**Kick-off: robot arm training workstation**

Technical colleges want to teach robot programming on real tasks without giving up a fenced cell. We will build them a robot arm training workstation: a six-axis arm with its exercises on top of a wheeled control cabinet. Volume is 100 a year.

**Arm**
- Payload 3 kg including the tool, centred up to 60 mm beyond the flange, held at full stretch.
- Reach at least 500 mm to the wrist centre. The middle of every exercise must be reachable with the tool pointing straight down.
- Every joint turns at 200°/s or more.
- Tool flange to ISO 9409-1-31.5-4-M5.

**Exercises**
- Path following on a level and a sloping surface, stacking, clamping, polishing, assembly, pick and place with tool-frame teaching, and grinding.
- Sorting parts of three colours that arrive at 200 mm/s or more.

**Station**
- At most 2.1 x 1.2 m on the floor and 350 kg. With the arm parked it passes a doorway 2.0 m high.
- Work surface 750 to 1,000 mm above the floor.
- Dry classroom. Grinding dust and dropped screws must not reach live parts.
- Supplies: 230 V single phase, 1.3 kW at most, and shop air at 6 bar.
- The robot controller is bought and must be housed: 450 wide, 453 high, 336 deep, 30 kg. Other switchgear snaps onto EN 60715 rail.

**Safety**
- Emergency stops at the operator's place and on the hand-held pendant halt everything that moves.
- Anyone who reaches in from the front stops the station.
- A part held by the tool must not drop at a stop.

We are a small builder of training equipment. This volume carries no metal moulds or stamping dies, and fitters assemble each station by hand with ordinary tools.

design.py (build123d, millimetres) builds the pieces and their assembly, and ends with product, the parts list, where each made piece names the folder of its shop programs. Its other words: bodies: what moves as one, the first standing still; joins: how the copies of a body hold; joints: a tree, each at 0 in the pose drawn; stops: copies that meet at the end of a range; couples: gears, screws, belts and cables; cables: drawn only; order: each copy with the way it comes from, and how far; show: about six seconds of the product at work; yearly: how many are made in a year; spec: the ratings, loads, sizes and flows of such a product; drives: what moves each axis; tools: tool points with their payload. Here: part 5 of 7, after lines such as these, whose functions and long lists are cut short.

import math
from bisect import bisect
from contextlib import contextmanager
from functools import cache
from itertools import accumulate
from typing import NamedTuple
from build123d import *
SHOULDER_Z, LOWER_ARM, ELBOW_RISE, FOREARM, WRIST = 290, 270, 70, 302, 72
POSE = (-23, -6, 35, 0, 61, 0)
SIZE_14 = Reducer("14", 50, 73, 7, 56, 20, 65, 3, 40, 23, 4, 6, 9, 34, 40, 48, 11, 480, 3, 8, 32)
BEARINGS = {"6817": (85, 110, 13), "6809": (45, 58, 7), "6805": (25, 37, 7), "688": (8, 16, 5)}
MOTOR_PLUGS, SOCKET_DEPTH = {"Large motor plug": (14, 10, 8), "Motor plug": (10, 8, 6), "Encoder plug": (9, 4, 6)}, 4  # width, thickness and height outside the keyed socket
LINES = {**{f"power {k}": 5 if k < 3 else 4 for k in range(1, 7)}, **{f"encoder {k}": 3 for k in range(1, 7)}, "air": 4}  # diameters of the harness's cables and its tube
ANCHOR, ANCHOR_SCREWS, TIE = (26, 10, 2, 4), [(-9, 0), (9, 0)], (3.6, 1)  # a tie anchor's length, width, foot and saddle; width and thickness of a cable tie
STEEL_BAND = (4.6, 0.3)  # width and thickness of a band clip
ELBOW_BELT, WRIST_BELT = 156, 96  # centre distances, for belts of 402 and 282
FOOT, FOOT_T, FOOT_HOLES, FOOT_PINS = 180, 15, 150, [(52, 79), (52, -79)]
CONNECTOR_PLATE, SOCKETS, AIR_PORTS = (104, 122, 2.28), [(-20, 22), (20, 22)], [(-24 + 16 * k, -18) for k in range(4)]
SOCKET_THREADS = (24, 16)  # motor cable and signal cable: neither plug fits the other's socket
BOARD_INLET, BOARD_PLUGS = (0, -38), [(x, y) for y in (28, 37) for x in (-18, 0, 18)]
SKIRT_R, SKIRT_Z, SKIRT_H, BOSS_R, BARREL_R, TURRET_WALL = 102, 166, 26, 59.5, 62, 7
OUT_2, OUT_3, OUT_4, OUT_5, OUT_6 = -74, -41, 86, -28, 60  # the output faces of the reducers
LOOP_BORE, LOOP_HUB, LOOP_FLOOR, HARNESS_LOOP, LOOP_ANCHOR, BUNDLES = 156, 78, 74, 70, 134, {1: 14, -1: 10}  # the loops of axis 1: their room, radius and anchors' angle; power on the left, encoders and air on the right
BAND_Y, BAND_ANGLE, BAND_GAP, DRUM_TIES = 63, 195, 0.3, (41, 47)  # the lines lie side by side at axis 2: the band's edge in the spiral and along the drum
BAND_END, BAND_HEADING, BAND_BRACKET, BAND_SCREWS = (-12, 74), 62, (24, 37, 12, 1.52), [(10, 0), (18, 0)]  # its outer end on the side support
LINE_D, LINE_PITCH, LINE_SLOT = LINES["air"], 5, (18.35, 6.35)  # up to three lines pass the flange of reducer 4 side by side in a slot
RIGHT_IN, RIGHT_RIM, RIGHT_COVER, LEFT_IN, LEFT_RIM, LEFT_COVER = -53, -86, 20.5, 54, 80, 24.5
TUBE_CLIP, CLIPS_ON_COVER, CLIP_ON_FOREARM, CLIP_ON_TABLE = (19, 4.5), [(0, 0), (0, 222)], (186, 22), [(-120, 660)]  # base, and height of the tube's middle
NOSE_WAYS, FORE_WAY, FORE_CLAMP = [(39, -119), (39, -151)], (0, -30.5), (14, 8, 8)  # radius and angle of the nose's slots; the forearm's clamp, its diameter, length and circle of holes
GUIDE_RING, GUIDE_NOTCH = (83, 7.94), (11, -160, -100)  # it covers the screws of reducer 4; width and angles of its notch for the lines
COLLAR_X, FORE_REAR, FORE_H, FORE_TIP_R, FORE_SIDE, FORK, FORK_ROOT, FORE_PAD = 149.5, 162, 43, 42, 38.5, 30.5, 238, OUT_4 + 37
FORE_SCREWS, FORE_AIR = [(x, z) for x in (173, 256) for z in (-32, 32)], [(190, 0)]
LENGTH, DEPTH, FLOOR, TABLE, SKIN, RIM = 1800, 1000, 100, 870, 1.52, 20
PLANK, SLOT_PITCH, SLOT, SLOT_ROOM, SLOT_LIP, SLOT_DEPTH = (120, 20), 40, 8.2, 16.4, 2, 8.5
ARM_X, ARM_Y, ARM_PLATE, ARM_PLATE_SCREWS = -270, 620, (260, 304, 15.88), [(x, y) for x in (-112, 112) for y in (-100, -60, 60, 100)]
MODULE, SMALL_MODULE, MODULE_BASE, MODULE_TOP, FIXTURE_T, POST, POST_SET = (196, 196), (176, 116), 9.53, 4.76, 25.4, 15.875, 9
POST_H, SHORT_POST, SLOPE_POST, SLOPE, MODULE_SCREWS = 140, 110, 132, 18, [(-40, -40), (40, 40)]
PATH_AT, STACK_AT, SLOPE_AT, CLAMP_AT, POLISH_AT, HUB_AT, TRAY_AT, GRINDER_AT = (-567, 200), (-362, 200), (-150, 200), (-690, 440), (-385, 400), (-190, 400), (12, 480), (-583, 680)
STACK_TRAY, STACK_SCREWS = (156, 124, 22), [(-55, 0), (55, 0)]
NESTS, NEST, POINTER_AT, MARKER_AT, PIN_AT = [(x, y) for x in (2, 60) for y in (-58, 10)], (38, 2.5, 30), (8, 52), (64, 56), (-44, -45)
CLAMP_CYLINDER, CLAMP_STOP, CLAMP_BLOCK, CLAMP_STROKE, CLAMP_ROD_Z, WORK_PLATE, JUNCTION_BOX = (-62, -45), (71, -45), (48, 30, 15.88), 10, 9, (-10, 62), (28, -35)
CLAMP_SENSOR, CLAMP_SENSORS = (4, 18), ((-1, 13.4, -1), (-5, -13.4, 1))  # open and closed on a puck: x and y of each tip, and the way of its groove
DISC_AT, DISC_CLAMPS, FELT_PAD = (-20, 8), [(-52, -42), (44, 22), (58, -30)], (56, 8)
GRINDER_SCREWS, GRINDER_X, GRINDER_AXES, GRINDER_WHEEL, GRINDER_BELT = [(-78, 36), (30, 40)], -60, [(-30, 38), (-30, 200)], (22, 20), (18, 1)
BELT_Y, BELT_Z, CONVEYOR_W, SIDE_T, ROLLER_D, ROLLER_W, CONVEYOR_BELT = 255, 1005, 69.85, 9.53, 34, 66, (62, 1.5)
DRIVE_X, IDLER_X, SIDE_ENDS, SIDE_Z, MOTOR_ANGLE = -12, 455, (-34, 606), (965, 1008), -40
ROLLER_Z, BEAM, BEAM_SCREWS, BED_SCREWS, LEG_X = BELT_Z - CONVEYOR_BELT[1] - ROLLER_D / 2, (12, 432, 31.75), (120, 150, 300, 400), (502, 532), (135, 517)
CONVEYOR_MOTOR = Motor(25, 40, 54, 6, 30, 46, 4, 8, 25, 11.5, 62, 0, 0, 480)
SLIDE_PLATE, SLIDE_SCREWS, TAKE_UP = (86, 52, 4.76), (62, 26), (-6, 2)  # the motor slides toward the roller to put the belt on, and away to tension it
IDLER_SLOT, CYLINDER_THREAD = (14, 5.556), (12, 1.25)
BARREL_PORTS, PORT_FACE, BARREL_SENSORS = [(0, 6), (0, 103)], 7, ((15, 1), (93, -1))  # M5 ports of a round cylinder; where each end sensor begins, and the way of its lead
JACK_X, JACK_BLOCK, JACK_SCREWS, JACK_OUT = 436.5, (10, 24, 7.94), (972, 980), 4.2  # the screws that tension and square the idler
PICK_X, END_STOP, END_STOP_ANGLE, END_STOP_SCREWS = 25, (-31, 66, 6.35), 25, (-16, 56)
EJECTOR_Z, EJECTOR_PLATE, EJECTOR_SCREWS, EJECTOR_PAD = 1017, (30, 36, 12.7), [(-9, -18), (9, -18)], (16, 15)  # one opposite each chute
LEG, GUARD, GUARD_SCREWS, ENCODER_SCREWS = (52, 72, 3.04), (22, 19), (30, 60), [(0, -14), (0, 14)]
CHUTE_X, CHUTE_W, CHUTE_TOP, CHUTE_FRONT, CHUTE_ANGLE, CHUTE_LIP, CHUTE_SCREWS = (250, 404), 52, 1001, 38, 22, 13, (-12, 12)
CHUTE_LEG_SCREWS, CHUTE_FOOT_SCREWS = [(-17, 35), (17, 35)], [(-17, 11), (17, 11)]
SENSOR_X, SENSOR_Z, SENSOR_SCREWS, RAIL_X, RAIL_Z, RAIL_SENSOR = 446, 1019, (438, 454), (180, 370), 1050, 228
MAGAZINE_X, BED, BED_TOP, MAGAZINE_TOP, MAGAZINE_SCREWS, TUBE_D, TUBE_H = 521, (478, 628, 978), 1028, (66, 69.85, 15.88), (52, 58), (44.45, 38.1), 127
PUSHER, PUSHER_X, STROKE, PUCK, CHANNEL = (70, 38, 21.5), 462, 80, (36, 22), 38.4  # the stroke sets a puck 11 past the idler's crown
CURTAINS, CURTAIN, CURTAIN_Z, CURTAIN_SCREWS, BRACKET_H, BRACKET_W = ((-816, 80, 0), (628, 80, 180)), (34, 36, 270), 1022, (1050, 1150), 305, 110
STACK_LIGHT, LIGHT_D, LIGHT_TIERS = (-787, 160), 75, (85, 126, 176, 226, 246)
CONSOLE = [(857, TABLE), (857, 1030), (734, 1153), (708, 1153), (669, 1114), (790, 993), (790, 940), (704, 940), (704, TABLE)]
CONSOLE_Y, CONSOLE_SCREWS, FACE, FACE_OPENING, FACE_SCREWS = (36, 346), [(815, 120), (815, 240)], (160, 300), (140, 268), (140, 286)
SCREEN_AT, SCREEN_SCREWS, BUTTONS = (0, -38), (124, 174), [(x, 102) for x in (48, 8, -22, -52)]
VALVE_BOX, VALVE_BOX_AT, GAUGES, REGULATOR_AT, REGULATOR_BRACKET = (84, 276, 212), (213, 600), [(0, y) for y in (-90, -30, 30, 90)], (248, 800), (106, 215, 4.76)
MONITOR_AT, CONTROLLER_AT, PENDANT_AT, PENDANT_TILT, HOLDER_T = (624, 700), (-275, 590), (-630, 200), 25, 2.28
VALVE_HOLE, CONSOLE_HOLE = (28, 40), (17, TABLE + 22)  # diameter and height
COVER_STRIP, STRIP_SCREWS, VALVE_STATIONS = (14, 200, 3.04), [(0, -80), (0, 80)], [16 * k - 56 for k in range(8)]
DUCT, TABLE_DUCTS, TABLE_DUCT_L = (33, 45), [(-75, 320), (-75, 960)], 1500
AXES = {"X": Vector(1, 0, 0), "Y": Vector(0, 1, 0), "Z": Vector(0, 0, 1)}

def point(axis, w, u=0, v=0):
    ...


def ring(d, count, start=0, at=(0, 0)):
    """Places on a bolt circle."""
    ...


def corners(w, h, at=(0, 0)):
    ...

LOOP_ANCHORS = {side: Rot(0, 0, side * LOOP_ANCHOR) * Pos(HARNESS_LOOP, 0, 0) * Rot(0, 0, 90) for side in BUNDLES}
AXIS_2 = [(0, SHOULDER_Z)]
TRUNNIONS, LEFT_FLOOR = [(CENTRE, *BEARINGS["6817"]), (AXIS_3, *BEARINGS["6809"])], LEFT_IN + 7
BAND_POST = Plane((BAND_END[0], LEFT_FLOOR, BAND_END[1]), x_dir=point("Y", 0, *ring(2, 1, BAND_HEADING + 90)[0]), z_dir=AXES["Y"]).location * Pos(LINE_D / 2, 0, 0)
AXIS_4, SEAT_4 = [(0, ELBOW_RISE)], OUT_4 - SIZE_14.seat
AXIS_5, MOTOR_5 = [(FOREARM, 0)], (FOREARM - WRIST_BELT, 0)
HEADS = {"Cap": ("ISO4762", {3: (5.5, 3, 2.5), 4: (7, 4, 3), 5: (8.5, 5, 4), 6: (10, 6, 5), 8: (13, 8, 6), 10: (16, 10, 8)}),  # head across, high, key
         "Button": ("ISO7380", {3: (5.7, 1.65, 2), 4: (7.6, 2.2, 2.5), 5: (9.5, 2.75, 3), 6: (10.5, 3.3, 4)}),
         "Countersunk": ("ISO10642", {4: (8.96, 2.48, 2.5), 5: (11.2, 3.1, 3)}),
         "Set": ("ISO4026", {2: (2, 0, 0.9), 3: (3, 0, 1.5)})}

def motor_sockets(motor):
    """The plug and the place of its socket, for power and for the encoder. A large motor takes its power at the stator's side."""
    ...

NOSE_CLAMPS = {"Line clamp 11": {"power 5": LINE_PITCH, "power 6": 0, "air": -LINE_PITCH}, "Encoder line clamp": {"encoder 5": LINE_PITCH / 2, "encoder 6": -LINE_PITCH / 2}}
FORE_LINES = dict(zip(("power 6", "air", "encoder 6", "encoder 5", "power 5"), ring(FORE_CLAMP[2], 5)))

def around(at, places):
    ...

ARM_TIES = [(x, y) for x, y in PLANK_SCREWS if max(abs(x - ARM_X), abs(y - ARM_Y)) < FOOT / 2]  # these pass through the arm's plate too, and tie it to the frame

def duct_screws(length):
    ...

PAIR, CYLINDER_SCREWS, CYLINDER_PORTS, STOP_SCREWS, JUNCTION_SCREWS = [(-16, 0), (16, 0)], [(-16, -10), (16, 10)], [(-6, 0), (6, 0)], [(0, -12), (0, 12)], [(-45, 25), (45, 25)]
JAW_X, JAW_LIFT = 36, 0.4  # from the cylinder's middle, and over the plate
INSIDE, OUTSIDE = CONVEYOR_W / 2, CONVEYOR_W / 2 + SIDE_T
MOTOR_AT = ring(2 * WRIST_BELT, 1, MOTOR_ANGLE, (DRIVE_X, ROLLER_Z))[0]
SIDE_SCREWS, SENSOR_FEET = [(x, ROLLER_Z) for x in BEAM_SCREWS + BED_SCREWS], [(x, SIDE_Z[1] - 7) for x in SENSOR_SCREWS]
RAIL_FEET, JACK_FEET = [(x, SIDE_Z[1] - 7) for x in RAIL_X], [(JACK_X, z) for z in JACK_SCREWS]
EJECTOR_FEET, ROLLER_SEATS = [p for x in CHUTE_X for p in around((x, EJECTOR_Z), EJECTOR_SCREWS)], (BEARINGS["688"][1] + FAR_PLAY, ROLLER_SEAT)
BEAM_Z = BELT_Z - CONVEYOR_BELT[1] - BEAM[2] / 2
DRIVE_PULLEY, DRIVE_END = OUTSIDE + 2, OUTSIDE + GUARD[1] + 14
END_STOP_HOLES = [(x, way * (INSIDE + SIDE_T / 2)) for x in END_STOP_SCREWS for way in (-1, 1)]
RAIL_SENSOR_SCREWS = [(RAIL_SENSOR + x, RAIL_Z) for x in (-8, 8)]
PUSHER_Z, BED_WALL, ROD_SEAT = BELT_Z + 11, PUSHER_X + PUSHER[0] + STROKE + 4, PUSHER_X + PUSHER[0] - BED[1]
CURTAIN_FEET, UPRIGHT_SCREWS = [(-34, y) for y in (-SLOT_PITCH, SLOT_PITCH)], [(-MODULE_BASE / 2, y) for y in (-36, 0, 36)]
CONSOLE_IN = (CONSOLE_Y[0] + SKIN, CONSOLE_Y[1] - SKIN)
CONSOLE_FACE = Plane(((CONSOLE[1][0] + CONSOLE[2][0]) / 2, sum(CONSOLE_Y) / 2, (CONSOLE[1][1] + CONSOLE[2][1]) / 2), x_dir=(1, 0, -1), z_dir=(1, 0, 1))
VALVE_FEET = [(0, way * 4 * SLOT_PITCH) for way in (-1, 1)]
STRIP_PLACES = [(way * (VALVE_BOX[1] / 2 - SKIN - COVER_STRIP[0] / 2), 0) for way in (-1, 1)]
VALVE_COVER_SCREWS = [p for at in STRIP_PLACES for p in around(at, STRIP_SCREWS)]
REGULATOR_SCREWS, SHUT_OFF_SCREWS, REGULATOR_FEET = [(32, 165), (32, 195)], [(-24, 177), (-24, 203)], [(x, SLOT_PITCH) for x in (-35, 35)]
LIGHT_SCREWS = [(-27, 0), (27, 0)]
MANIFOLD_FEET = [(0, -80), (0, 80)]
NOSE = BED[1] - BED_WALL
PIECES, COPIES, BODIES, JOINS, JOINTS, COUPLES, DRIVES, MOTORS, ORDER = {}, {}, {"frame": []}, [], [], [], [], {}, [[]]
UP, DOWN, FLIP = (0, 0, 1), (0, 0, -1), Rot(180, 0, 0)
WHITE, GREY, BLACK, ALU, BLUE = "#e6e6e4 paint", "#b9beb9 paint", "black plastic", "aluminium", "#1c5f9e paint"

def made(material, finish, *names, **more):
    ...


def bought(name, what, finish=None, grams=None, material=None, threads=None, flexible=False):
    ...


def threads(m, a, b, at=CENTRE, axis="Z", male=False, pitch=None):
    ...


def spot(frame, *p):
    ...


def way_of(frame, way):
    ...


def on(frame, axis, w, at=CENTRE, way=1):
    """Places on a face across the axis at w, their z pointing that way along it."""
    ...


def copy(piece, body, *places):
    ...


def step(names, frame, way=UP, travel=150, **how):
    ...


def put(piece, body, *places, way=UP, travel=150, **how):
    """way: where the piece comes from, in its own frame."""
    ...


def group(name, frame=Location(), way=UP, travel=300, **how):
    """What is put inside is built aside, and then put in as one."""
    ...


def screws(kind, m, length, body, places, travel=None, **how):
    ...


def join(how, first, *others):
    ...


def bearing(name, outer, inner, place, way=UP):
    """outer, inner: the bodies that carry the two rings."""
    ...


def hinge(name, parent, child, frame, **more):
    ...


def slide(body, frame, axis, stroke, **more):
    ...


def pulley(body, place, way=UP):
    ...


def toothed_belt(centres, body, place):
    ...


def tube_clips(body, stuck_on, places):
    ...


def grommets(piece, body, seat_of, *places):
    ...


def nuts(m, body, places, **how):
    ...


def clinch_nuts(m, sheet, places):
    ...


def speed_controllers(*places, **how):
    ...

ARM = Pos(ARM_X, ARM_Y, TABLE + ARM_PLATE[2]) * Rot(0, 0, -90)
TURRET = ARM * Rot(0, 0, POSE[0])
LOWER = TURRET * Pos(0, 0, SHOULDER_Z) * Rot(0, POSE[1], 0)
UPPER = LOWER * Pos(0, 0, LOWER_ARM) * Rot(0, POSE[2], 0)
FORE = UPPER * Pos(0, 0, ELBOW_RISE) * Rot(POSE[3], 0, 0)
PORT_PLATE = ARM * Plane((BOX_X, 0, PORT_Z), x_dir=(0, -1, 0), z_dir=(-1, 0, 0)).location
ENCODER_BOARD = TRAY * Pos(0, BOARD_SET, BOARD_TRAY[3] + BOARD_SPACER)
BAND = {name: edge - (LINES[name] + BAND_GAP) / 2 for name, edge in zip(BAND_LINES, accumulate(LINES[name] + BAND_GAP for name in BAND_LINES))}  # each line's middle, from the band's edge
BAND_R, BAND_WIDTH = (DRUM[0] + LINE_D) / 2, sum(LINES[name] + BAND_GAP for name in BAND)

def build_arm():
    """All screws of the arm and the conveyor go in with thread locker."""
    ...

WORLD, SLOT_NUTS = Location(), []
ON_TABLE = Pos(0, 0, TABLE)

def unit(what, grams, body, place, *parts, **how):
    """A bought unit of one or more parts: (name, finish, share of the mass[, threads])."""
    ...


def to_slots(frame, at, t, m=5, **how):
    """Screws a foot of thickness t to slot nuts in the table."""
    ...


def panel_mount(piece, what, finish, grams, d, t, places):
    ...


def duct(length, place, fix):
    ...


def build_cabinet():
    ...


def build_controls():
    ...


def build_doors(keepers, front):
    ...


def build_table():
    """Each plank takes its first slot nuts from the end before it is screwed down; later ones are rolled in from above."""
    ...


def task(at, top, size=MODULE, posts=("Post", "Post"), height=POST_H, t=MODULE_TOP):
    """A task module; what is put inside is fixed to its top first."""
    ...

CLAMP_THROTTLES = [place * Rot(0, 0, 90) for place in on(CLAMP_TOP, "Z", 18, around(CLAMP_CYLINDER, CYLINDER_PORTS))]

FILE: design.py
def build_modules():
    made("aluminium 6061-T6", ALU, "Module base", "Small module base", "Polishing plate", "Arm plate", "Work plate", "Clamp stop", "Polishing holder")
    made("aluminium 6061-T6", "#ececee paint", "Path plate", "Slope plate", "Stacking plate", "Clamp plate", "Hub plate", "Handling tray", "Grinder plate")
    made("aluminium 6061-T6", BLUE, "Post", "Short post", "Low slope post", "High slope post", "Pointer", "Marker")
    made("aluminium 6061-T6", "#3a3f94 paint", "Disc clamp")
    made("aluminium 6061-T6", "#4a4a44 paint", "Work disc", "Work hub")
    made("acetal (POM)", BLACK, "Stacking tray", "Clamp block")
    made("acetal (POM)", "white plastic", "Hub cap")
    with task(PATH_AT, "Path plate"):
        pass
    with task(SLOPE_AT, "Slope plate", posts=("Low slope post", "High slope post")):
        pass
    with task(STACK_AT, "Stacking plate") as top:
        put("Stacking tray", "frame", top)
        screws("Button", 4, 12, "frame", on(top, "Z", 8, STACK_SCREWS))
    with task(CLAMP_AT, "Clamp plate") as top:
        place, what = top * Pos(*CLAMP_CYLINDER, 0), f"compact air cylinder 12 x {CLAMP_STROKE}, magnetic piston"
        with group("clamp", top, UP, 60):
            ram = step(copy(bought("Clamp cylinder", what, ALU, 55, None, threads(5, 18, 12, CYLINDER_PORTS)), "frame", place)
                       + copy(bought("Clamp rod", what, "steel", 12, None, threads(5, JAW_X - 4, JAW_X + 10, [(0, CLAMP_ROD_Z)], "X", True)), "clamp", place), place)
            for x, y, way in CLAMP_SENSORS:
                (d, length), groove = CLAMP_SENSOR, on(place, "X", x, [(y, CLAMP_ROD_Z)], way)[0] * Rot(0, 0, 90 + 90 * way)
                put(bought("Clamp sensor", "magnetic cylinder sensor 24 V for a 4 mm C-slot", BLACK, 2, None, threads(2, -1.7, 1.7, [(0, length - 3)], "X", pitch=0.4)), "frame", groove, travel=60)
                screws("Set", 2, 3, "frame", on(groove, "X", 3 - d / 2 + 0.15, [(0, length - 3)]))
            put(bought("Thin nut M5", "ISO4035 M5"), "clamp", *on(place, "X", JAW_X - 2.5, [(0, CLAMP_ROD_Z)]), travel=30)
            put("Clamp block", "clamp", place * Pos(JAW_X, 0, JAW_LIFT), way=(1, 0, 0), travel=30)
        screws("Cap", 4, 22, "frame", on(place, "Z", 18, CYLINDER_SCREWS))
        speed_controllers(*CLAMP_THROTTLES)
        slide("clamp", place * Pos(0, 0, CLAMP_ROD_Z), (1, 0, 0), CLAMP_STROKE)  # the jaw opens to 41 and closes to 31, on a puck of 36
        DRIVES.append({"joint": "clamp", "by": ram, "rated": 42, "peak": 56, "speed": 100})
        for piece, at, holes, t, length in (("Clamp stop", CLAMP_STOP, STOP_SCREWS, MODULE_BASE, 14), ("Work plate", WORK_PLATE, PAIR, MODULE_TOP, 10)):
            put(piece, "frame", top * Pos(*at, 0))
            screws("Cap", 4, length, "frame", on(top, "Z", t, around(at, holes)))
        put(bought("Junction box", "sensor junction box 24 V", "#1b1d2b plastic", 200, None, threads(4, 0, -8, JUNCTION_SCREWS)), "frame", top * Pos(*JUNCTION_BOX, -MODULE_TOP), way=DOWN)
        screws("Button", 4, 12, "frame", on(top, "Z", 0, around(JUNCTION_BOX, JUNCTION_SCREWS)))
    with task(POLISH_AT, "Polishing plate", SMALL_MODULE, t=FIXTURE_T) as top:
        put("Work disc", "frame", top * Pos(*DISC_AT, 0))
        put("Disc clamp", "frame", *on(top, "Z", 0, DISC_CLAMPS))
        screws("Cap", 5, 20, "frame", on(top, "Z", 12, [DISC_AT]) + on(top, "Z", MODULE_BASE, DISC_CLAMPS))
    shelf, what = ON_TABLE * Pos(*POLISH_AT, MODULE_BASE), f"felt polishing pad {FELT_PAD[0]} x {FELT_PAD[1]} on foam, with hook-and-loop back"
    with group("polishing tool", shelf, path=[(0, 0, 10), (-150, 0, 0), (0, 0, 300)]):  # kept under its stand
        holder = put("Polishing holder", "frame", shelf * Pos(0, 0, FELT_PAD[1]))
        felt = put(bought("Felt pad", what, "#dedbd0 rubber", 8, "foam"), "frame", shelf, way=DOWN, travel=30)
    join("glue", holder[0], felt[0])
    join("rests", "Small module base-1", felt[0])
    with task(HUB_AT, "Hub plate", SMALL_MODULE) as top:
        put("Work hub", "frame", top * Pos(0, 20, 0))
        screws("Cap", 5, 25, "frame", on(top, "Z", 12, [(0, 20)]))
        put(bought("Lock nut M5", "ISO7040 M5"), "frame", *on(top, "Z", -MODULE_TOP, [(0, 20)], -1))
    join("rests", "Work hub-1", *put("Hub cap", "frame", top * Pos(0, 20, 33)))
    with task(TRAY_AT, "Handling tray") as top:
        put("Pointer", "frame", top * Pos(*POINTER_AT, 0))
        put("Marker", "frame", top * Pos(*MARKER_AT, 0))
        screws("Button", 4, 12, "frame", on(top, "Z", -MODULE_TOP, [POINTER_AT, MARKER_AT], -1))
        join("press", "Handling tray-1", *put(bought("Dowel 5x28", "ISO2338 5x28"), "frame", top * Pos(*PIN_AT, -MODULE_TOP)))
    with task(GRINDER_AT, "Grinder plate", posts=("Short post", "Short post"), height=SHORT_POST) as top:
        what, (low, high) = "DC motor 24 V 80 W, 5000 rpm, with belt grinder head and a soft start limited to 3.8 A", on(top, "X", GRINDER_X, GRINDER_AXES)
        _, motor, _, driver, idler, belt = names = [copy(bought(name, what, finish, grams), body, place)[0] for name, finish, grams, body, place in (
            ("Grinder frame", "black paint", 1100, "frame", top), ("Grinder motor", "#1e2229 paint", 1030, "frame", top), ("Grinder head", ALU, 220, "frame", top), ("Grinder drive wheel", ALU, 50, "grinder", low),
            ("Grinder top wheel", ALU, 20, "grinder idler", high), ("Grinder belt", "#55302c rubber", 8, "frame", low * Rot(0, 0, 90)))]
        step(names, top)
        hinge("grinder", "frame", "grinder", low)
        hinge("grinder idler", "frame", "grinder idler", high)
        COUPLES.append({"follows": "grinder idler", "drive": "grinder", "between": [idler, driver], "belt": belt})
        DRIVES.append({"joint": "grinder", "by": [motor, driver], "rated": 0.12, "peak": 0.14, "speed": 30000})  # the belt runs at 6 m/s
        screws("Button", 5, 20, "frame", on(top, "Z", 6, GRINDER_SCREWS))
        put(bought("Lock nut M5", "ISO7040 M5"), "frame", *on(top, "Z", -MODULE_TOP, GRINDER_SCREWS, -1))


CONVEYOR = Pos(0, BELT_Y, 0)
CYLINDER, EJECTORS = on(CONVEYOR, "X", BED[1], [(0, PUSHER_Z)])[0] * Rot(0, 0, -90), on(CONVEYOR, "Y", OUTSIDE + EJECTOR_PLATE[2], [(x, EJECTOR_Z) for x in CHUTE_X])


def air_cylinder(body, place, drawn_back):
    """Cylinder, rod and lock nut; it works at 5 bar."""
    what, rod_place = f"air cylinder ISO 6432, 10 x {STROKE}, magnetic piston", place * Pos(0, 0, drawn_back)
    ram = step(copy(bought("Cylinder", what, ALU, 45, None, threads(CYLINDER_THREAD[0], 0, -NOSE, male=True, pitch=CYLINDER_THREAD[1]) + threads(5, PORT_FACE, PORT_FACE - 4.2, BARREL_PORTS, "Y")), "frame", place)
               + copy(bought("Piston rod", what, "steel", 12, None, threads(4, ROD_SEAT + 3.2, ROD_SEAT - 8.8, male=True)), body, rod_place), place)
    nuts(4, body, [rod_place * Pos(0, 0, ROD_SEAT)], way=DOWN, travel=20)
    slide(body, place, way_of(place, DOWN if drawn_back else UP), STROKE)
    DRIVES.append({"joint": body, "by": ram, "rated": 30, "peak": 39, "speed": 300})


def barrel_throttles(place):
    """The pusher's look down, the ejectors' to the rear."""
    return [port * Rot(0, 0, 0 if place is CYLINDER else -90) for port in on(place, "Y", PORT_FACE, BARREL_PORTS)]


def dress_cylinders():
    """A speed controller on each port, set to 300 mm/s, and a sensor at each end."""
    for number, place in enumerate((*EJECTORS, CYLINDER), 1):
        between_ejectors = [(0, 0, -20), (sum(CHUTE_X) / 2 - place.position.X, 0, 0), (0, 0, 250)]
        speed_controllers(*barrel_throttles(place), **({} if place is CYLINDER else {"path": between_ejectors}))
        for z, way in BARREL_SENSORS:
            at = place * Pos(0, 0, z) * Rot(90 - 90 * way, 0, 0)
            sensor = put(bought("Cylinder sensor", "magnetic cylinder sensor 24 V for band mounting", BLACK, 3), "frame", at, way=(-1, 0, 0), travel=20)[0]
            band = put(bought("Sensor band", f"stainless steel band clip {STEEL_BAND[0]} wide for a cylinder sensor", "steel", 1, flexible=True), "frame", at, in_place="wound")[0]
            join("clamp", band, f"Cylinder-{number}", sensor)


def build_conveyor():
    made("aluminium 6061-T6", ALU, "Conveyor front", "Conveyor back", "Idler roller", "Magazine bed", "Magazine top", "Jack block", "Ejector plate")
    made("aluminium 6063-T6", ALU, "Conveyor beam")
    made("stainless steel 303", "steel", "Drive roller", "Idler axle")
    made("steel DC01", GREY, "Conveyor leg", "Sensor bracket", "Sensor rail", "Chute leg", "Chute foot")
    made("steel DC01", "#cfd1d6 paint", "Chute")
    made("resin", GREY, "Belt guard")
    made("acrylic", "clear", "Magazine tube")
    made("mild steel S235", "zinc steel", "Take-up plate", folder="take_up_plate")
    made("acetal (POM)", BLACK, "Pusher", threads=threads(4, PUSHER[0], PUSHER[0] - 11, [(0, PUSHER_Z - BELT_Z)], "X"))
    made("acetal (POM)", "white plastic", "End stop")
    made("acetal (POM)", "white plastic", "Ejector pad", threads=threads(4, 0, 10))
    for colour, finish in (("White", "white plastic"), ("Black", BLACK), ("Blue", "#1f6f9c plastic")):
        made("acetal (POM)", finish, f"{colour} puck", folder="puck")
    drive, idler, motor = (on(CONVEYOR, "Y", 0, [at], -1)[0] for at in ((DRIVE_X, ROLLER_Z), (IDLER_X, ROLLER_Z), MOTOR_AT))
    width, legs = BEARINGS["688"][2], [(x + u, ROLLER_Z) for x in LEG_X for u in (-15, 15)]
    feet = [[(x, SLOT_PITCH * round((BELT_Y + y - 56.5) / SLOT_PITCH)) for x in LEG_X] for y in (-OUTSIDE, OUTSIDE + LEG[2])]
    put("Conveyor leg", "frame", *[CONVEYOR * Pos(x, OUTSIDE + LEG[2], TABLE) for x in LEG_X])  # their feet lie under the belt, so they go on first
    to_slots(ON_TABLE, feet[1], LEG[2])
    with group("conveyor"):
        front = put("Conveyor front", "frame", CONVEYOR * Pos(0, -OUTSIDE, 0))[0]
        take_up, washer = motor * Pos(0, 0, INSIDE - SLIDE_PLATE[2]), bought("Plain washer M4", "ISO7089 M4")
        with group("conveyor motor", motor, DOWN, 100):
            put("Take-up plate", "frame", take_up)
            place, what = take_up * FLIP, "geared brushless motor 24 V 25 W, 150 rpm"
            parts = step(copy(bought("Conveyor motor", what, "dark grey paint", 380), "frame", place) + copy(bought("Conveyor motor shaft", what, "steel", 120), "conveyor motor", place), place)
            screws("Cap", 4, 10, "frame", on(place, "Z", CONVEYOR_MOTOR.flange, ring(CONVEYOR_MOTOR.circle, 4, 45)), 80)

        def fix_motor(at):
            put(washer, "frame", *on(take_up, "Z", 0, at, -1), travel=100)
            screws("Cap", 4, 14, "frame", on(take_up, "Z", -0.8, at, -1), 100)

        fix_motor(corners(*SLIDE_SCREWS)[::2])  # left loose until the belt is on
        with group("drive roller", drive, DOWN):
            roller = put("Drive roller", "drive roller", drive)[0]
            near, far = (bearing("688", "frame", "drive roller", side * Pos(0, 0, INSIDE)) for side in (drive, drive * FLIP))
        join("press", roller, near[1], far[1])
        join("press", front, near[0])
        with group("idler", idler, DOWN, 100):
            shell = put("Idler roller", "idler roller", idler)[0]
            axle = put("Idler axle", "frame", idler)[0]
            for side in (idler, idler * FLIP):
                rings = bearing("688", "idler roller", "frame", side * Pos(0, 0, ROLLER_W / 2 - width))
                join("press", shell, rings[0])
                join("press", axle, rings[1])
        put("Conveyor beam", "frame", CONVEYOR * Pos(0, 0, BEAM_Z), way=(0, 1, 0))
        put("Magazine bed", "frame", CONVEYOR, way=(0, 1, 0))
        what = f"endless conveyor belt PVC {CONVEYOR_BELT[0]} x {CONVEYOR_BELT[1]}"
        belt = put(bought("Conveyor belt", what, "#3f8563 rubber", 120, "rubber"), "frame", drive, way=DOWN)[0]
        put("Conveyor back", "frame", CONVEYOR * Pos(0, INSIDE, 0), way=(0, 1, 0))
        put("Conveyor leg", "frame", *[CONVEYOR * Pos(x, -OUTSIDE, TABLE) for x in LEG_X], way=DOWN)
        screws("Button", 4, 20, "frame", on(CONVEYOR, "Y", -OUTSIDE - LEG[2], legs, -1))
        for way, sensor, what, finish in ((-1, "Beam sensor", "diffuse photoelectric sensor M12, 24 V", "#3b64b0 plastic"), (1, "Colour sensor", "colour sensor M12, 24 V, three taught outputs", "#8a3428 plastic")):
            screws("Button", 4, 16, "frame", on(CONVEYOR, "Y", way * OUTSIDE, [p for p in SIDE_SCREWS if p not in legs], way))
            put(bought("Washer M4", "heavy washer DIN 7349 M4", "zinc steel", 1.2), "frame", *on(CONVEYOR, "Y", way * OUTSIDE, [(IDLER_X, ROLLER_Z)], way))
            screws("Cap", 4, 18, "frame", on(CONVEYOR, "Y", way * (OUTSIDE + 1.6), [(IDLER_X, ROLLER_Z)], way))
            jack = CONVEYOR * Plane((JACK_X, way * OUTSIDE, ROLLER_Z), x_dir=(-way, 0, 0), z_dir=(0, way, 0)).location
            put("Jack block", "frame", jack)
            screws("Cap", 3, 16, "frame", on(CONVEYOR, "Y", way * (OUTSIDE + JACK_BLOCK[2]), JACK_FEET, way))
            screws("Set", 3, 20, "frame", on(CONVEYOR, "X", IDLER_X - HEADS["Cap"][1][4][0] / 2 - 20, [(way * (OUTSIDE + JACK_OUT), ROLLER_Z)], -1), path=[(-21, 0, 0), (0, 60 * way, 0)])
            put("Sensor bracket", "frame", CONVEYOR * Pos(SENSOR_X, way * OUTSIDE, SENSOR_Z) * Rot(0, 0, 90 - 90 * way), way=(0, 1, 0))
            screws("Button", 3, 8, "frame", on(CONVEYOR, "Y", way * (OUTSIDE + LEG[2]), SENSOR_FEET, way))
            panel_mount(sensor, what, finish, 25, 12, LEG[2], on(CONVEYOR, "Y", way * (OUTSIDE + LEG[2]), [(SENSOR_X, SENSOR_Z)], way))
        pulleys = [pulley(body, frame * Pos(0, 0, DRIVE_PULLEY)) for body, frame in (("drive roller", drive), ("conveyor motor", motor))]
        run = drive * Rot(0, 0, MOTOR_ANGLE)
        COUPLES.append({"follows": "conveyor motor", "drive": "conveyor", "between": pulleys[::-1], "belt": toothed_belt(WRIST_BELT, "frame", run * Pos(0, 0, DRIVE_PULLEY))})
        fix_motor(corners(*SLIDE_SCREWS)[1::2])  # the motor is drawn back to tension the belt, and all four are tightened
        COUPLES.append({"follows": "idler", "drive": "conveyor", "between": [shell, roller], "belt": belt})
        with group("guard", drive, UP, 80):
            guard = run * Pos(0, 0, OUTSIDE)
            put("Belt guard", "frame", guard)
            what = "hollow-shaft encoder 24 V, 1000 pulses, with a D-bore hub on a built-in flexible coupling"
            step(copy(bought("Conveyor encoder", what, BLACK, 95, None, threads(3, 0, 7, ENCODER_SCREWS)), "frame", guard * Pos(0, 0, GUARD[1]))
                 + copy(bought("Encoder hub", what, "steel", 15), "drive roller", drive * Pos(0, 0, OUTSIDE + GUARD[1])), guard)
            screws("Button", 3, 8, "frame", on(guard, "Z", GUARD[1] - 2, ENCODER_SCREWS, -1))
        screws("Cap", 3, 25, "frame", on(guard, "Z", GUARD[1], [(x, 0) for x in GUARD_SCREWS]))
        put("Sensor rail", "frame", CONVEYOR * Pos(0, OUTSIDE, 0), way=(0, 1, 0))
        screws("Button", 3, 8, "frame", on(CONVEYOR, "Y", OUTSIDE + LEG[2], RAIL_FEET))
        put(bought("Rail sensor", "photoelectric sensor 24 V", BLACK, 12), "frame", CONVEYOR * Pos(RAIL_SENSOR, OUTSIDE, RAIL_Z), way=(0, -1, 0))
        screws("Cap", 3, 16, "frame", on(CONVEYOR, "Y", OUTSIDE - 12, RAIL_SENSOR_SCREWS, -1))
        stop = CONVEYOR * Pos(0, 0, SIDE_Z[1])
        put("End stop", "frame", stop)
        screws("Button", 3, 12, "frame", on(stop, "Z", END_STOP[2], END_STOP_HOLES))
        for k, place in enumerate(EJECTORS):  # the PLC stops the belt when the encoder has brought a puck of that colour before it
            with group(f"ejector {k + 1}", place, UP, 60):
                put("Ejector plate", "frame", place * Rot(0, 0, 180) * Pos(0, 0, -EJECTOR_PLATE[2]))
                air_cylinder(f"ejector {k + 1}", place, STROKE)
                put("Ejector pad", f"ejector {k + 1}", *on(place, "Z", ROD_SEAT + STROKE, way=-1), travel=30)
        screws("Cap", 4, 20, "frame", on(CONVEYOR, "Y", OUTSIDE + EJECTOR_PLATE[2], EJECTOR_FEET))
        air_cylinder("pusher", CYLINDER, 0)
        put("Pusher", "pusher", CONVEYOR * Pos(PUSHER_X, 0, BELT_Z), path=[(-14, 0, 0), (0, 0, 150)])  # the rod is turned into it, and the nut locks them
        stack = CONVEYOR * Pos(MAGAZINE_X, 0, BED_TOP)
        top = put("Magazine top", "frame", stack)
        screws("Cap", 4, 25, "frame", on(stack, "Z", MAGAZINE_TOP[2], corners(*MAGAZINE_SCREWS)))
        join("glue", top[0], *put("Magazine tube", "frame", stack * Pos(0, 0, 6)))
    screws("Button", 4, 20, "frame", on(CONVEYOR, "Y", OUTSIDE + LEG[2], legs))
    to_slots(ON_TABLE, feet[0], LEG[2])
    nest = CONVEYOR * Pos(MAGAZINE_X, 0, BELT_Z + PUSHER[2])  # the stack stands on the pusher, which has just fed a puck
    pucks = [put(f"{colour} puck", "stack", nest * Pos(0, 0, k * PUCK[1]), travel=180)[0] for k, colour in enumerate(("White", "Black", "White", "Blue", "Blue"))]
    for below, above in zip(pucks, pucks[1:]):
        join("rests", below, above)
    for x in CHUTE_X:
        leg, chute = Pos(x, CHUTE_FRONT, TABLE), Pos(x, BELT_Y - OUTSIDE - 4, CHUTE_TOP)
        put("Chute foot", "frame", leg)
        to_slots(leg, [(0, 2 * SLOT_PITCH - CHUTE_FRONT)], SKIN)
        put("Chute", "frame", chute)
        screws("Button", 3, 6, "frame", on(chute, "Z", SKIN, [(u, 4 + SIDE_T / 2) for u in CHUTE_SCREWS]))
        put("Chute leg", "frame", leg, way=(0, -1, 0))
        screws("Button", 3, 6, "frame", on(leg, "Y", 0, CHUTE_LEG_SCREWS + CHUTE_FOOT_SCREWS, -1))
        nuts(3, "frame", on(leg, "Y", 2 * SKIN, CHUTE_LEG_SCREWS + CHUTE_FOOT_SCREWS), travel=30)
    hinge("conveyor", "frame", "drive roller", drive)
    hinge("idler", "frame", "idler roller", idler)
    hinge("conveyor motor", "frame", "conveyor motor", motor)
    slide("stack", nest, UP, TUBE_H + 10, lifts_off=True, comes_out=True)
    DRIVES.append({"joint": "conveyor", "by": parts, "rated": 1.2, "peak": 1.9, "speed": 900})


FACE_PLATE, VALVES, REGULATOR = CONSOLE_FACE.location, ON_TABLE * Pos(*VALVE_BOX_AT, 0), ON_TABLE * Pos(*REGULATOR_AT, 0)


def lay_ducts():
    for at in TABLE_DUCTS:
        place = ON_TABLE * Pos(*at, 0)
        duct(TABLE_DUCT_L, place, lambda: to_slots(place, duct_screws(TABLE_DUCT_L), 1.5))


def build_fittings():
    made("aluminium 6061-T6", GREY, "Curtain upright", "Curtain foot")
    made("steel DC01", GREY, "Console side", "Console front", "Console back", "Console floor", "Console plate")
    made("steel DC01", "#cfd1d2 paint", "Valve box", "Valve box side", "Valve box cover", "Cover strip", "Regulator bracket")
    for x, y, angle in CURTAINS:
        frame = Pos(x, y, TABLE) * Rot(0, 0, angle)
        with group(f"curtain bracket {angle}"):
            put("Curtain foot", "frame", frame)
            put("Curtain upright", "frame", frame)
            screws("Countersunk", 5, 20, "frame", on(frame, "Z", 0, UPRIGHT_SCREWS, -1))
        to_slots(frame, CURTAIN_FEET, MODULE_BASE)
        unit("safety light curtain 24 V 3 W, 240 high", 520, "frame", frame * Pos(0, 0, CURTAIN_Z - TABLE), ("Curtain bar", "#e0b010 paint", 0.9, threads(5, 0, 9, [(0, z - CURTAIN_Z) for z in CURTAIN_SCREWS], "X")), ("Curtain caps", BLACK, 0.1))
        screws("Button", 5, 16, "frame", on(frame, "X", -MODULE_BASE, [(0, z - TABLE) for z in CURTAIN_SCREWS], -1))
    place = ON_TABLE * Pos(*STACK_LIGHT, 0)
    unit("stack light 24 V 4 W, red and green, with buzzer", 480, "frame", place, ("Light foot", BLACK, 0.58), ("Green lamp", "#157a52 plastic", 0.12), ("Red lamp", "#a3161d plastic", 0.12), ("Light cap", BLACK, 0.18))
    to_slots(place, LIGHT_SCREWS, 9, path=[(0, 0, 20), (0, 70, 0), (0, 0, 400)])

    with group("console", way=(1, 0, 0)):  # TIG welded and dressed
        floor = put("Console floor", "frame", ON_TABLE)[0]
        skins = [put(piece, "frame", WORLD, way=way, travel=350)[0] for piece, way in (("Console back", (-1, 0, 0)), ("Console front", (0, -1, 0)))]
        join("weld", floor, *skins)
        clinch_nuts(3, skins[1], on(FACE_PLATE, "Z", -SKIN, corners(*FACE_SCREWS), -1))
        for y, way in ((CONSOLE_Y[0], -1), (CONSOLE_IN[1], 1)):
            join("weld", put("Console side", "frame", Pos(0, y, 0), way=(0, way, 0))[0], floor, *skins)
        grommets("Console grommet", "frame", skins[0], *on(WORLD, "X", CONSOLE[-1][0], [(TABLE_DUCTS[0][1], CONSOLE_HOLE[1])], -1))
    to_slots(ON_TABLE, CONSOLE_SCREWS, SKIN)
    with group("console plate", FACE_PLATE):
        put("Console plate", "frame", FACE_PLATE)
        join("glue", *unit("touch panel 7 inch, 24 V 8 W", 560, "frame", FACE_PLATE * Pos(*SCREEN_AT, SKIN),
                           ("Touch panel", "#4b4e52 plastic", 0.95, threads(3, 0, 5.5, corners(*SCREEN_SCREWS))), ("Touch screen", "#c6c6da plastic", 0.05)))
        screws("Button", 3, 6, "frame", on(FACE_PLATE, "Z", 0, corners(*SCREEN_SCREWS, SCREEN_AT), -1))
        for at, (piece, what, finish) in zip(BUTTONS, (("Emergency stop", "emergency stop button 22 mm, two contacts 24 V", "#c8241f plastic"), ("Reset button", "push button 22 mm, 24 V, yellow", "#d9b52a plastic"),
                                                       ("Stop button", "push button 22 mm, 24 V, red", "#a3343a plastic"), ("Start button", "push button 22 mm, 24 V, green", "#2c5a44 plastic"))):
            panel_mount(piece, what, finish, 35, 22, SKIN, on(FACE_PLATE, "Z", SKIN, [at]))
    screws("Button", 3, 6, "frame", on(FACE_PLATE, "Z", SKIN, corners(*FACE_SCREWS)))

    put(bought("Valve manifold", "manifold with a soft-start dump valve, six solenoid valves 24 V 1 W, a vacuum generator with check valve and terminals for six sensors", ALU, 950), "frame", VALVES * Rot(0, 0, 90))
    to_slots(VALVES, MANIFOLD_FEET, 3)
    with group("valve box"):
        box = put("Valve box", "frame", VALVES)[0]
        side, opening = (on(VALVES, "X", way * (VALVE_BOX[0] / 2 - SKIN), [(0, VALVE_BOX[2] / 2)], way)[0] for way in (-1, 1))
        join("weld", box, *put("Valve box side", "frame", side), *put("Cover strip", "frame", *on(opening, "Z", -COVER_STRIP[2], STRIP_PLACES)))
        grommets("Valve box grommet", "frame", box, *on(VALVES, "Y", VALVE_BOX[1] / 2, [(0, VALVE_HOLE[1])]))
        panel_mount("Gauge", "panel pressure gauge 10 bar", "#3f83b8 plastic", 50, 24, SKIN, on(VALVES, "Z", VALVE_BOX[2], GAUGES))
    to_slots(VALVES, VALVE_FEET, SKIN)
    put("Valve box cover", "frame", opening, travel=40)  # once the tubes are in
    screws("Button", 4, 6, "frame", on(opening, "Z", SKIN, VALVE_COVER_SCREWS))
    put("Regulator bracket", "frame", REGULATOR)
    to_slots(REGULATOR, REGULATOR_FEET, REGULATOR_BRACKET[2])
    join("press", *unit("air filter regulator G1/4, 0.5 to 8 bar", 300, "frame", REGULATOR, ("Filter regulator", "#d8d8d8 paint", 0.98, threads(4, 0, -9, REGULATOR_SCREWS, "Y")), ("Regulator cap", BLACK, 0.02)))
    put(bought("Shut-off valve", "lockable 3/2 hand valve G1/4, which vents the station when shut", "#d8d8d8 paint", 140, None, threads(4, 0, -9, SHUT_OFF_SCREWS, "Y")), "frame", REGULATOR)
    screws("Button", 4, 12, "frame", on(REGULATOR, "Y", REGULATOR_BRACKET[2], REGULATOR_SCREWS + SHUT_OFF_SCREWS))
    monitor = put(bought("Monitor", "panel PC 19 inch with stand and Ethernet, 230 V 40 W", "#262a4d plastic", 3800), "frame", ON_TABLE * Pos(*MONITOR_AT, 0))
    for k in (4, 5, 6):
        join("rests", f"Plank-{k}", *monitor)


def mount_arm():
    frame = ON_TABLE * Pos(ARM_X, ARM_Y, 0)
    put(bought("Tie sleeve", "spacer sleeve 6.4 x 11 x 18", "zinc steel", 9), "frame", *on(ON_TABLE, "Z", SLOT_LIP - PLANK[1], ARM_TIES), travel=40)
    plate = put("Arm plate", "frame", frame)[0]
    put(bought("Washer M6", "ISO7089 M6"), "frame", *on(frame, "Z", ARM_PLATE[2], ARM_PLATE_SCREWS))
    to_slots(frame, ARM_PLATE_SCREWS, ARM_PLATE[2] + 1.6, 6)
    screws("Cap", 6, 50, "frame", on(ON_TABLE, "Z", ARM_PLATE[2], ARM_TIES))
    join("press", plate, *put(bought("Dowel 6x20", "ISO2338 6x20"), "frame", *on(ARM, "Z", -10, FOOT_PINS)))
    with group("arm", travel=800):
        build_arm()
    for side in (-1, 1):
        at, path = [(x * FOOT_HOLES / 2, side * FOOT_HOLES / 2) for x in (-1, 1)], [(0, 0, 34), (70 * side, 0, 0), (0, 0, 700)]
        put(bought("Washer M10", "ISO7089 M10"), "frame", *on(ARM, "Z", FOOT_T, at), path=path)
        screws("Cap", 10, 30, "frame", on(ARM, "Z", FOOT_T + 2, at), path=path)
    for piece, socket, at, thread in zip(("Plug", "Signal plug"), ("Socket-1", "Signal socket-1"), SOCKETS, SOCKET_THREADS):  # each is pushed on and held by its bayonet ring
        join("press", socket, *put(bought(piece, f"round plug for the M{thread} socket, with bayonet lock", "#55565e plastic", 3 * thread), "frame", *on(PORT_PLATE, "Z", CONNECTOR_PLATE[2], [at]), travel=40))
    tube_clips("frame", "Plank-5", on(ON_TABLE, "Z", 0, CLIP_ON_TABLE))


def build_station():
    keepers, front = build_cabinet()
    build_controls()
    build_doors(keepers, front)
    steps, cabinet = ORDER[0], len(ORDER[0])
    for build in (lay_ducts, build_modules, build_conveyor, build_fittings, dress_cylinders, mount_arm):
        build()
    on_table, steps[cabinet:] = steps[cabinet:], []
    build_table()  # it holds the slot nuts of all that stands on it, and goes on first
    steps += on_table


build_station()


# ---------------------------------------------------------------- cables and tubes
# 230 V, 16 A: cord (3 x 1.5 mm2), gland, isolator, 2 x 2.5 mm2 to the leakage breaker. A busbar under it feeds C10 for the controller (4.4 A, 3 x 1.5 mm2), C4 for the 24 V supply (1 A, 1 mm2)
# and C2 for the panel PC (3 x 0.75 mm2). Each load takes live and neutral from its breaker's top.
# Earth: the cord's earth core goes to the earth terminals, and from there to the cabinet's stud, the supply, the panel PC, and the controller's inlet and case. Each door has a strap.
# The motor cable takes the earth on to the stud in the arm's base, and each power cable to the frame of its motor, which bonds that link.
# 24 V, 10 A from the supply, on 1.5 mm2. Electronic fuse 2 A: PLC, touch panel, light curtains, stack light and sensors (1.7 A).
# Electronic fuse 6 A, on 1 mm2 through the contactor: conveyor driver (limited to 1.8 A), grinder (3.8 A while it starts) and valves (0.3 A). That is 7.6 A in all at the worst.
# Drives: the controller's six servo stages (320 V bus; rated and peak 2.8 A and 8.5 A for axes 1 and 2, 1.4 A and 4.2 A for axis 3, 1 A and 3 A for the rest) and its six 24 V, 0.3 A brake outputs reach the large socket by the motor cable.
# Encoders: RS-485 and 24 V come by the signal cable to the small socket and the encoder board, which makes their 5 V. Its two 3.6 V, 2.6 Ah cells keep the turn counts through two years without mains.
# Inside the arm each motor has two cables, each with a plug of its own, so no encoder core shares a sheath or a plug with the phases. They are robot cable, ETFE in PUR, for 360 degrees of twist a metre.
# Power, 600 V, for phases, earth and brake: 4 x 0.5 + 2 x 0.25 mm2, 5 across, on axes 1 and 2; 6 x 0.25 mm2, 4 across, on the rest. Encoder: 5 x 0.08 mm2 in a screen, 3 across.
# Stop circuit: the console's emergency stop and the pendant's, whose contacts the controller leads out, lie in series on two channels of the safety relay; the light curtains go to it too.
# Any of them drops the contactor, which stops grinder and conveyor and vents all four cylinders by the dump valve, and opens the stop input of the controller, whose own contactors cut the drives and close the brakes.
# The PLC reads buttons, sensors and the conveyor's encoder, switches driver and grinder by the relays, and valves and lamps by its transistor outputs. Ethernet joins it to touch panel and panel PC.
# Each cylinder has two sensors. Those of pusher and ejectors reach the PLC module by the manifold's cable, the clamp's by the junction box.
# Air: shop hose, lockable shut-off valve, filter regulator (5 bar), manifold; from there vacuum (outside the arm) and blow-off (through it) to the cup, two tubes to the speed controllers of each cylinder and one to each gauge.
# The vacuum generator is fed ahead of the dump valve, by a valve that stays as it was set, and has a check valve: the cup keeps its puck through a stop.
CABLES, RUBBER, SKY, PINK, EARTH, WHITE_WIRE, BLUE_WIRE = [], "black rubber", "#7f9fe0 plastic", "#e0609c plastic", "#9fb52c plastic", "#e4dfe8 plastic", "#3558a8 plastic"
CORES = {0.5: 1.8, 0.75: 2.4, 1: 2.6, 1.5: 3, 2.5: 3.6}  # diameter over the insulation for each cross-section


def run(body, frame, *points):
    return [(body, spot(frame, *p)) for p in points]


def laid(*points):
    return run("frame", WORLD, *points)


def cable(d, finish, *runs):
    """A cable that runs straight between its corners; each is rounded as far as its legs allow."""
    given = [stop for stops in runs for stop in stops]
    bodies, spots = zip(given[0], *(b for a, b in zip(given, given[1:]) if b[1] != a[1]))
    ways = [(b - a).normalized() for a, b in zip(spots, spots[1:])]
    reach = [0, *((a - b).length / (a + b).length for a, b in zip(ways, ways[1:])), 0]
    radii = [(b - a).length / max(t + u, 1e-6) for a, b, t, u in zip(spots, spots[1:], reach, reach[1:])]
    way = [[bodies[0], spots[0], ways[0]]]
    for body, p, a, b, t, r in zip(bodies[1:], spots[1:], ways, ways[1:], reach[1:], map(min, radii, radii[1:])):
        for q, along in ((p - a * r * t, a), (p + b * r * t, b)):
            if min((q - way[-1][1]).length, (q - spots[-1]).length) > 1:
                way.append([body, q, along])
    CABLES.append({"d": d, "finish": finish, "through": way + [[bodies[-1], spots[-1], ways[-1]]]})

def tight(d, *points):
    """Keeps a cable of diameter d straight until just before each corner."""
    spots, reach = [Vector(p) for p in points], 3 * d + 2
    return [spots[0], *(p for a, b in zip(spots, spots[1:]) for p in ([a + (b - a).normalized() * reach, b + (a - b).normalized() * reach] if (b - a).length > 2 * reach + 2 else []) + [b])]


def coil(axis, stops, at=(0, 0), step=20):
    """Corners round an axis, from one stop (radius, angle, level) to the next."""
    fine = [stops[0]]
    for a, b in zip(stops, stops[1:]):
        n = math.ceil(abs(b[1] - a[1]) / step) or 1
        fine += [[u + (v - u) * k / n for u, v in zip(a, b)] for k in range(1, n + 1)]
    return [tuple(point(axis, w, *ring(2 * r, 1, angle, at)[0])) for r, angle, w in fine]


def fold(r, angle, reach, a, b):
    """The stops of a loop that turns back at the angle, from level a to level b, and reaches so far round the circle."""
    return [(r, angle + math.degrees(u * reach / r), (a + b) / 2 + v * (b - a) / 2) for u, v in ring(2, 16, -90)[:9]]


def abreast(middle, offset):
    """The corners of one line in a bundle that bends without twisting; offset: its place at the start, sideways and up."""
    ways = [(b - a).normalized() for (_, a), (_, b) in zip(middle, middle[1:])]
    side = AXES["Z"].cross(ways[0]).normalized()
    p, line = middle[0][1] + side * offset[0] + ways[0].cross(side) * offset[1], []
    for (body, corner), a, b in zip(middle, ways[:1] + ways, ways + ways[-1:]):
        p += a * ((corner - p).dot(a + b) / a.dot(a + b))
        line.append((body, p))
    return line


# Each line's place in its bundle at axis 1 and at axis 3; its radius and the room under it in the loop of axis 4; its level in the spiral of axis 5
POWER_BUNDLE = dict(zip(("power 3", "power 2", "power 5", "power 6", "power 1", "power 4"), ring(9, 6)))
SIGNAL_BUNDLE = {"air": (0, 0), **dict(zip(("encoder 2", "encoder 6", "encoder 5", "encoder 4", "encoder 3", "encoder 1"), ring(7, 6)))}
ELBOW_BUNDLE = {"air": (0, 0), **dict(zip(("power 5", "power 6", "power 4", "encoder 4", "encoder 6", "encoder 5"), ring(8.2, 6)))}
NOSE_LANES = {"power 5": (39.9, 0), "power 6": (35.7, 0), "air": (31.4, 0), "encoder 5": (37.8, 3.6), "encoder 6": (33.5, 3.6)}
WRIST_LEVELS = {"power 6": 59, "encoder 6": 55}
TIED_ON_MOTOR_4, BESIDE_MOTOR_6 = {"power 4": -2, "encoder 4": 2}, {"power 6": (15, -3), "encoder 6": (15, 4)}  # where their cables pass these motors
SOCKET_BACK, PLUG_SIDES = CONNECTOR_PLATE[2] - 12, {"encoder 1": -1}  # this cable leaves its plug on the far side
LOOP_FOLD, NOSE_FOLD, NOSE_REACH, NOSE_LEGS = 41, 55, 42, -25  # where the loops turn back at zero; how far the fold of axis 4 reaches, and where its legs end
SHOULDER_SPIRAL, WRIST_SPIRAL, BAND_BEND, ELBOW_BEND = ((31.2, 155), (35, 75), (40, -195), (47, -285), (53, -420), (52, -480), (45.3, -568)), ((29, 270), (17, 990)), 14, 36  # radius and angle along each spiral; two bends' radii
# The corners of the bundles, and of the lines between bundles, loops and plugs
TO_LOOP = {1: [(-144, 19, 95), (-132, 1, 100), (-127, -17, 104), (-114, -33, 108), (-90, -33, 108), (-75, -16, 101), (-64, 35, 85)],
           -1: [(-114, -4, 72), (-120, -5, 72), (-130, -15, 72), (-130, -32, 75), (-117, -42, 80), (-95, -39, 83), (-85, -37, 84), (-62, -38, 84)]}
FROM_LOOP = {1: [(-60, 33, 150), (-69, 19, 161), (-70, 18, 174), (-68, 18, 183), (-61, 17, 190)], -1: [(-63, -34, 154), (-68, -22, 160), (-70, -19, 175), (-63, -18, 184), (-58, -17, 191)]}
IN_BASE = {"encoder 1": [(-74, 17, 61), (-101, -5, 69)], "encoder 2": [(-75, -2, 68), (-110, -7, 72)], "encoder 3": [(-74, -16, 64), (-99, 0, 64)], "encoder 4": [(-67, 18, 64), (-106, 2, 72)],
           "encoder 5": [(-67, -1, 66), (-100, -1, 75)], "encoder 6": [(-67, -17, 65), (-101, -4, 75)], "air": [(-145, 24, 54), (-131, 22, 61), (-104, 21, 59), (-96, 1, 68)],
           "signal": [(-137, -19, 92), (-140, -1, 52)], "earth": [(-135, 18, 105), (-151, 1, 114)]}
IN_TURRET = {"power 1": [(-52, 19, 195), (-37, 24, 200), (-22, 32, 179), (-34, 16, 165)], "power 2": [(-48, 11, 208), (-42, 13, 229), (-39, 14, 242), (-35, 15, 264)],
             "power 3": [(-48, 17, 205), (-40, 19, 229), (-37, 22, 243), (-30, 30, 277)], "power 4": [(-52, 21, 200), (-37, 23, 221), (-31, 24, 242), (-27, 26, 271)],
             "power 5": [(-47, 11, 202), (-32, 15, 226), (-25, 20, 244), (-24, 30, 268)], "power 6": [(-46, 14, 197), (-38, 18, 217), (-35, 17, 236), (-16, 17, 261)],
             "encoder 1": [(-45, -18, 207), (-32, -10, 232)], "encoder 2": [(-48, -16, 197), (-34, -11, 212), (-25, -1, 228), (-4, 22, 257)],
             "encoder 3": [(-51, -18, 205), (-37, -8, 225), (-21, 12, 248), (-15, 31, 261)], "encoder 4": [(-51, -14, 207), (-34, -2, 228), (-23, 12, 242), (-13, 30, 258)],
             "encoder 5": [(-48, -10, 207), (-33, -1, 223), (-16, 15, 242), (-10, 31, 257)], "encoder 6": [(-47, -6, 205), (-43, -1, 223), (-30, 6, 247), (-7, 20, 257)],
             "air": [(-47, -14, 204), (-30, 7, 212), (-31, 27, 232), (-18, 30, 262)]}
IN_DRUM = {"encoder 2": [(-3, 59, 259), (5, 74, 256), (9, 84, 269), (19, 80, 295)]}
IN_LOWER_ARM = {"power 3": [(-4, 65, 89), (-3, 61, 112)], "power 4": [(1, 70, 98), (5, 92, 156)], "power 5": [(-3, 74, 91), (0, 86, 157)], "power 6": [(8, 79, 112), (8, 88, 158)],
                "encoder 3": [(6, 85, 98), (8, 53, 113)], "encoder 4": [(3, 89, 102), (0, 94, 158)], "encoder 5": [(-2, 93, 93), (-4, 88, 156)], "encoder 6": [(0, 96, 97), (-4, 92, 161)],
                "air": [(0, 82, 98), (0, 90, 160)]}
IN_ELBOW = {"power 4": [(2, 18, 4), (10, 7, 22), (13, -2, 48)], "power 5": [(3, 13, -3), (14, -4, 16), (29, -15, 33)], "power 6": [(5, 17, 1), (10, 1, 16), (21, -20, 36)],
            "encoder 4": [(-2, 17, 4), (5, 11, 21), (15, 2, 49)], "encoder 5": [(-2, 15, -3), (5, -8, 14), (24, -33, 48)], "encoder 6": [(-4, 9, 0), (4, -11, 22), (20, -36, 53)],
            "air": [(0, 15, 0), (10, -13, 24), (34, -23, 38)]}
BEHIND_MOTOR_4 = {"power 4": [(-28, -2, 51), (-61, 3, 38), (-39, 40, 69)], "encoder 4": [(-24, 2, 51), (-33, 12, 53), (-36, 30, 78)]}
INTO_LOOP = {"power 5": [(80, -13, 32), (80, 7, 32), (76, 17, 35), (76, 31, 42)], "power 6": [(84, -21, 36), (86, 5, 31), (77, 27, 42)], "encoder 5": [(83, -33, 48), (96, -6, 33), (81, 26, 34)],
             "encoder 6": [(88, -36, 53), (96, -6, 38), (80, 23, 36)], "air": [(93, -23, 38), (88, 3, 40), (77, 22, 40)]}
OUT_OF_LOOP = {"power 5": [(145, 30, -24), (122, 4, -34)], "power 6": [(142, 26, -20), (129, 6, -30)], "encoder 5": [(138, 29, -27), (121, -1, -33)], "encoder 6": [(128, 20, -26), (138, -3, -29)],
               "air": [(132, 17, -21), (140, 2, -27)]}
IN_FOREARM = {"power 5": [(170, 0, -30), (167, 8, -5), (172, 26, 1), (183, 47, 5)], "power 6": [(168, 5, -29), (187, 23, -16), (215, 37, -19), (239, 47, -20), (274, 56, -28)],
              "encoder 5": [(168, -3, -31), (177, 3, -14), (176, 17, -7), (176, 45, -6)], "encoder 6": [(186, -8, -26), (198, 18, -25), (215, 32, -16), (244, 52, -16), (278, 53, -26)],
              "air": [(172, -3, -25), (174, -9, -3), (185, -4, 10), (190, 0, 20)]}
IN_WRIST = {"power 6": [(28, 60, 9), (0, 64, 31), (-4, 48, 3), (14, 18, 0)], "encoder 6": [(22, 55, 2), (8, 59, 21), (-7, 52, 0), (5, 13, 3)]}
IN_WRIST_CAP = {"power 6": [(-43, 18, -6)], "encoder 6": [(-45, 15, 6)]}
ELBOW_LOOP = [(0, 110, 300), (100, 180, 320)], [(170, 170, 150), (100, 50, 120)]  # the vacuum tube arches out beside the elbow, long enough for the whole range of axes 3 and 4
TOOL_LOOP = [(232, 46, 108), (270, 112, 92), (292, 204, 4), (316, 204, -76)]  # the free loop of the tool's tubes, long enough for the whole range of axis 6


def over_axis_1(name):
    """Two opposed loops roll between the base's floor and the turret's skirt, tied to each; their folds travel half as far as the turret."""
    side = 1 if name in POWER_BUNDLE else -1
    r, saddle = BUNDLES[side] / 2, ANCHOR[3]
    low, high = LOOP_FLOOR + r + 0.5, SKIRT_Z - r - 0.5
    turn = fold(HARNESS_LOOP, side * LOOP_FOLD + POSE[0] / 2, side * (low - high) / 2, low, high)
    loop = coil("Z", [(HARNESS_LOOP, side * (LOOP_ANCHOR - 18), low + 2), *turn, (HARNESS_LOOP, side * (LOOP_ANCHOR - 18) + POSE[0], high - 2)])
    middle = (run("frame", ARM, *TO_LOOP[side]) + run("frame", ARM * LOOP_ANCHORS[side], *[(side * x, 0, LOOP_FLOOR + saddle + r) for x in (6, -6)]) + run("frame", ARM, *loop)
              + run("turret", TURRET * LOOP_ANCHORS[side], *[(side * x, 0, SKIRT_Z - saddle - r) for x in (-6, 6)]) + run("turret", TURRET, *FROM_LOOP[side]))
    if side > 0:
        return abreast(run("frame", PORT_PLATE, (*SOCKETS[0], SOCKET_BACK)) + middle, POWER_BUNDLE[name])
    start = run("frame", PORT_PLATE, (*AIR_PORTS[0], -2)) if name == "air" else run("frame", ENCODER_BOARD, (*BOARD_PLUGS[int(name[-1]) - 1], 8))
    return start + run("frame", ARM, *IN_BASE[name]) + abreast(middle, SIGNAL_BUNDLE[name])


def over_axis_2(name):
    """Tied side by side on the drum, the lines pass the trunnion with 3.9 to spare. As one band they then wind and unwind in an open spiral, whose end is tied to the side support."""
    angle, y = BAND_ANGLE + math.degrees(BAND[name] / BAND_R), BAND_Y + BAND[name]
    bend = [(BAND_R, angle - math.degrees((BAND_BEND - u) / BAND_R), y - BAND_BEND + v) for u, v in ring(2 * BAND_BEND, 16)[:5]]
    way = run("turret", TURRET, *coil("Y", [(BAND_R, angle, DRUM_TIES[0]), *bend], AXIS_2[0]))
    spiral = coil("Y", [(BAND_R, bend[-1][1] + POSE[1], y), *[(*turn, y) for turn in SHOULDER_SPIRAL]])[1:]
    return way + run("lower arm", LOWER, *spiral) + run("lower arm", LOWER * BAND_POST, *[(-LINE_D / 2, end * BAND_BRACKET[2] / 2, y - LEFT_FLOOR) for end in (-1, 1)])


def over_axis_3(name):
    """The seven lines lie loose from the bracket to the clamps in the elbow, and twist over all that length."""
    bend = [(0, y, z) for y, z in ring(2 * ELBOW_BEND, 12, 0, (LEFT_IN, LOWER_ARM - ELBOW_BEND))[:4]]
    return abreast(run("lower arm", LOWER, (0, LEFT_IN + ELBOW_BEND, 180), *bend) + run("elbow", UPPER, (0, 36, 0)), ELBOW_BUNDLE[name])


def over_axis_4(name):
    """Between its two clamps each line rolls in a loop on the guide ring and the forearm's collar; the fold travels 80 degrees each way."""
    (r, under), d = NOSE_LANES[name], LINES[name]
    lines, (way_r, way_angle) = next(clamp for clamp in zip(NOSE_CLAMPS.values(), NOSE_WAYS) if name in clamp[0])
    entry = ring(2 * lines[name], 1, way_angle + 90, ring(2 * way_r, 1, way_angle, AXIS_4[0])[0])[0]
    fixed, moving = OUT_4 - SIZE_14.nose + GUIDE_RING[1] + under + d / 2, COLLAR_X - under - d / 2
    loop = coil("X", [(r, NOSE_LEGS, fixed), *fold(r, NOSE_FOLD + POSE[3] / 2, NOSE_REACH - 2 * under, fixed, moving), (r, NOSE_LEGS + POSE[3], moving)], AXIS_4[0])
    return (run("elbow", UPPER, (SEAT_4, *entry), (SEAT_4 + SIZE_14.adapter, *entry), *INTO_LOOP[name], *loop)
            + run("forearm", FORE, *OUT_OF_LOOP[name], *[(COLLAR_X + x, *around(FORE_WAY, [FORE_LINES[name]])[0]) for x in (0, FORE_CLAMP[1])]))


def over_axis_5(name):
    """A spiral of two turns takes the twist, and the line goes on through the trunnion."""
    return run("forearm", FORE, *coil("Y", [(*turn, WRIST_LEVELS[name]) for turn in WRIST_SPIRAL], AXIS_5[0]))


def line_end(name):
    """A cable enters its plug from the side, or at motor 3 from behind."""
    if name == "air":
        return run("forearm", FORE, (*FORE_AIR[0], FORE_H - 5))
    kind, axis = name.split()
    motor, body, place = MOTORS[int(axis)]
    plug, socket = motor_sockets(motor)[kind]
    w, _, h = MOTOR_PLUGS[plug]
    return run(body, place * socket, (0, 0, h) if axis == "3" else (PLUG_SIDES.get(name, 1) * (w + 1) / 2, 0, h / 2))
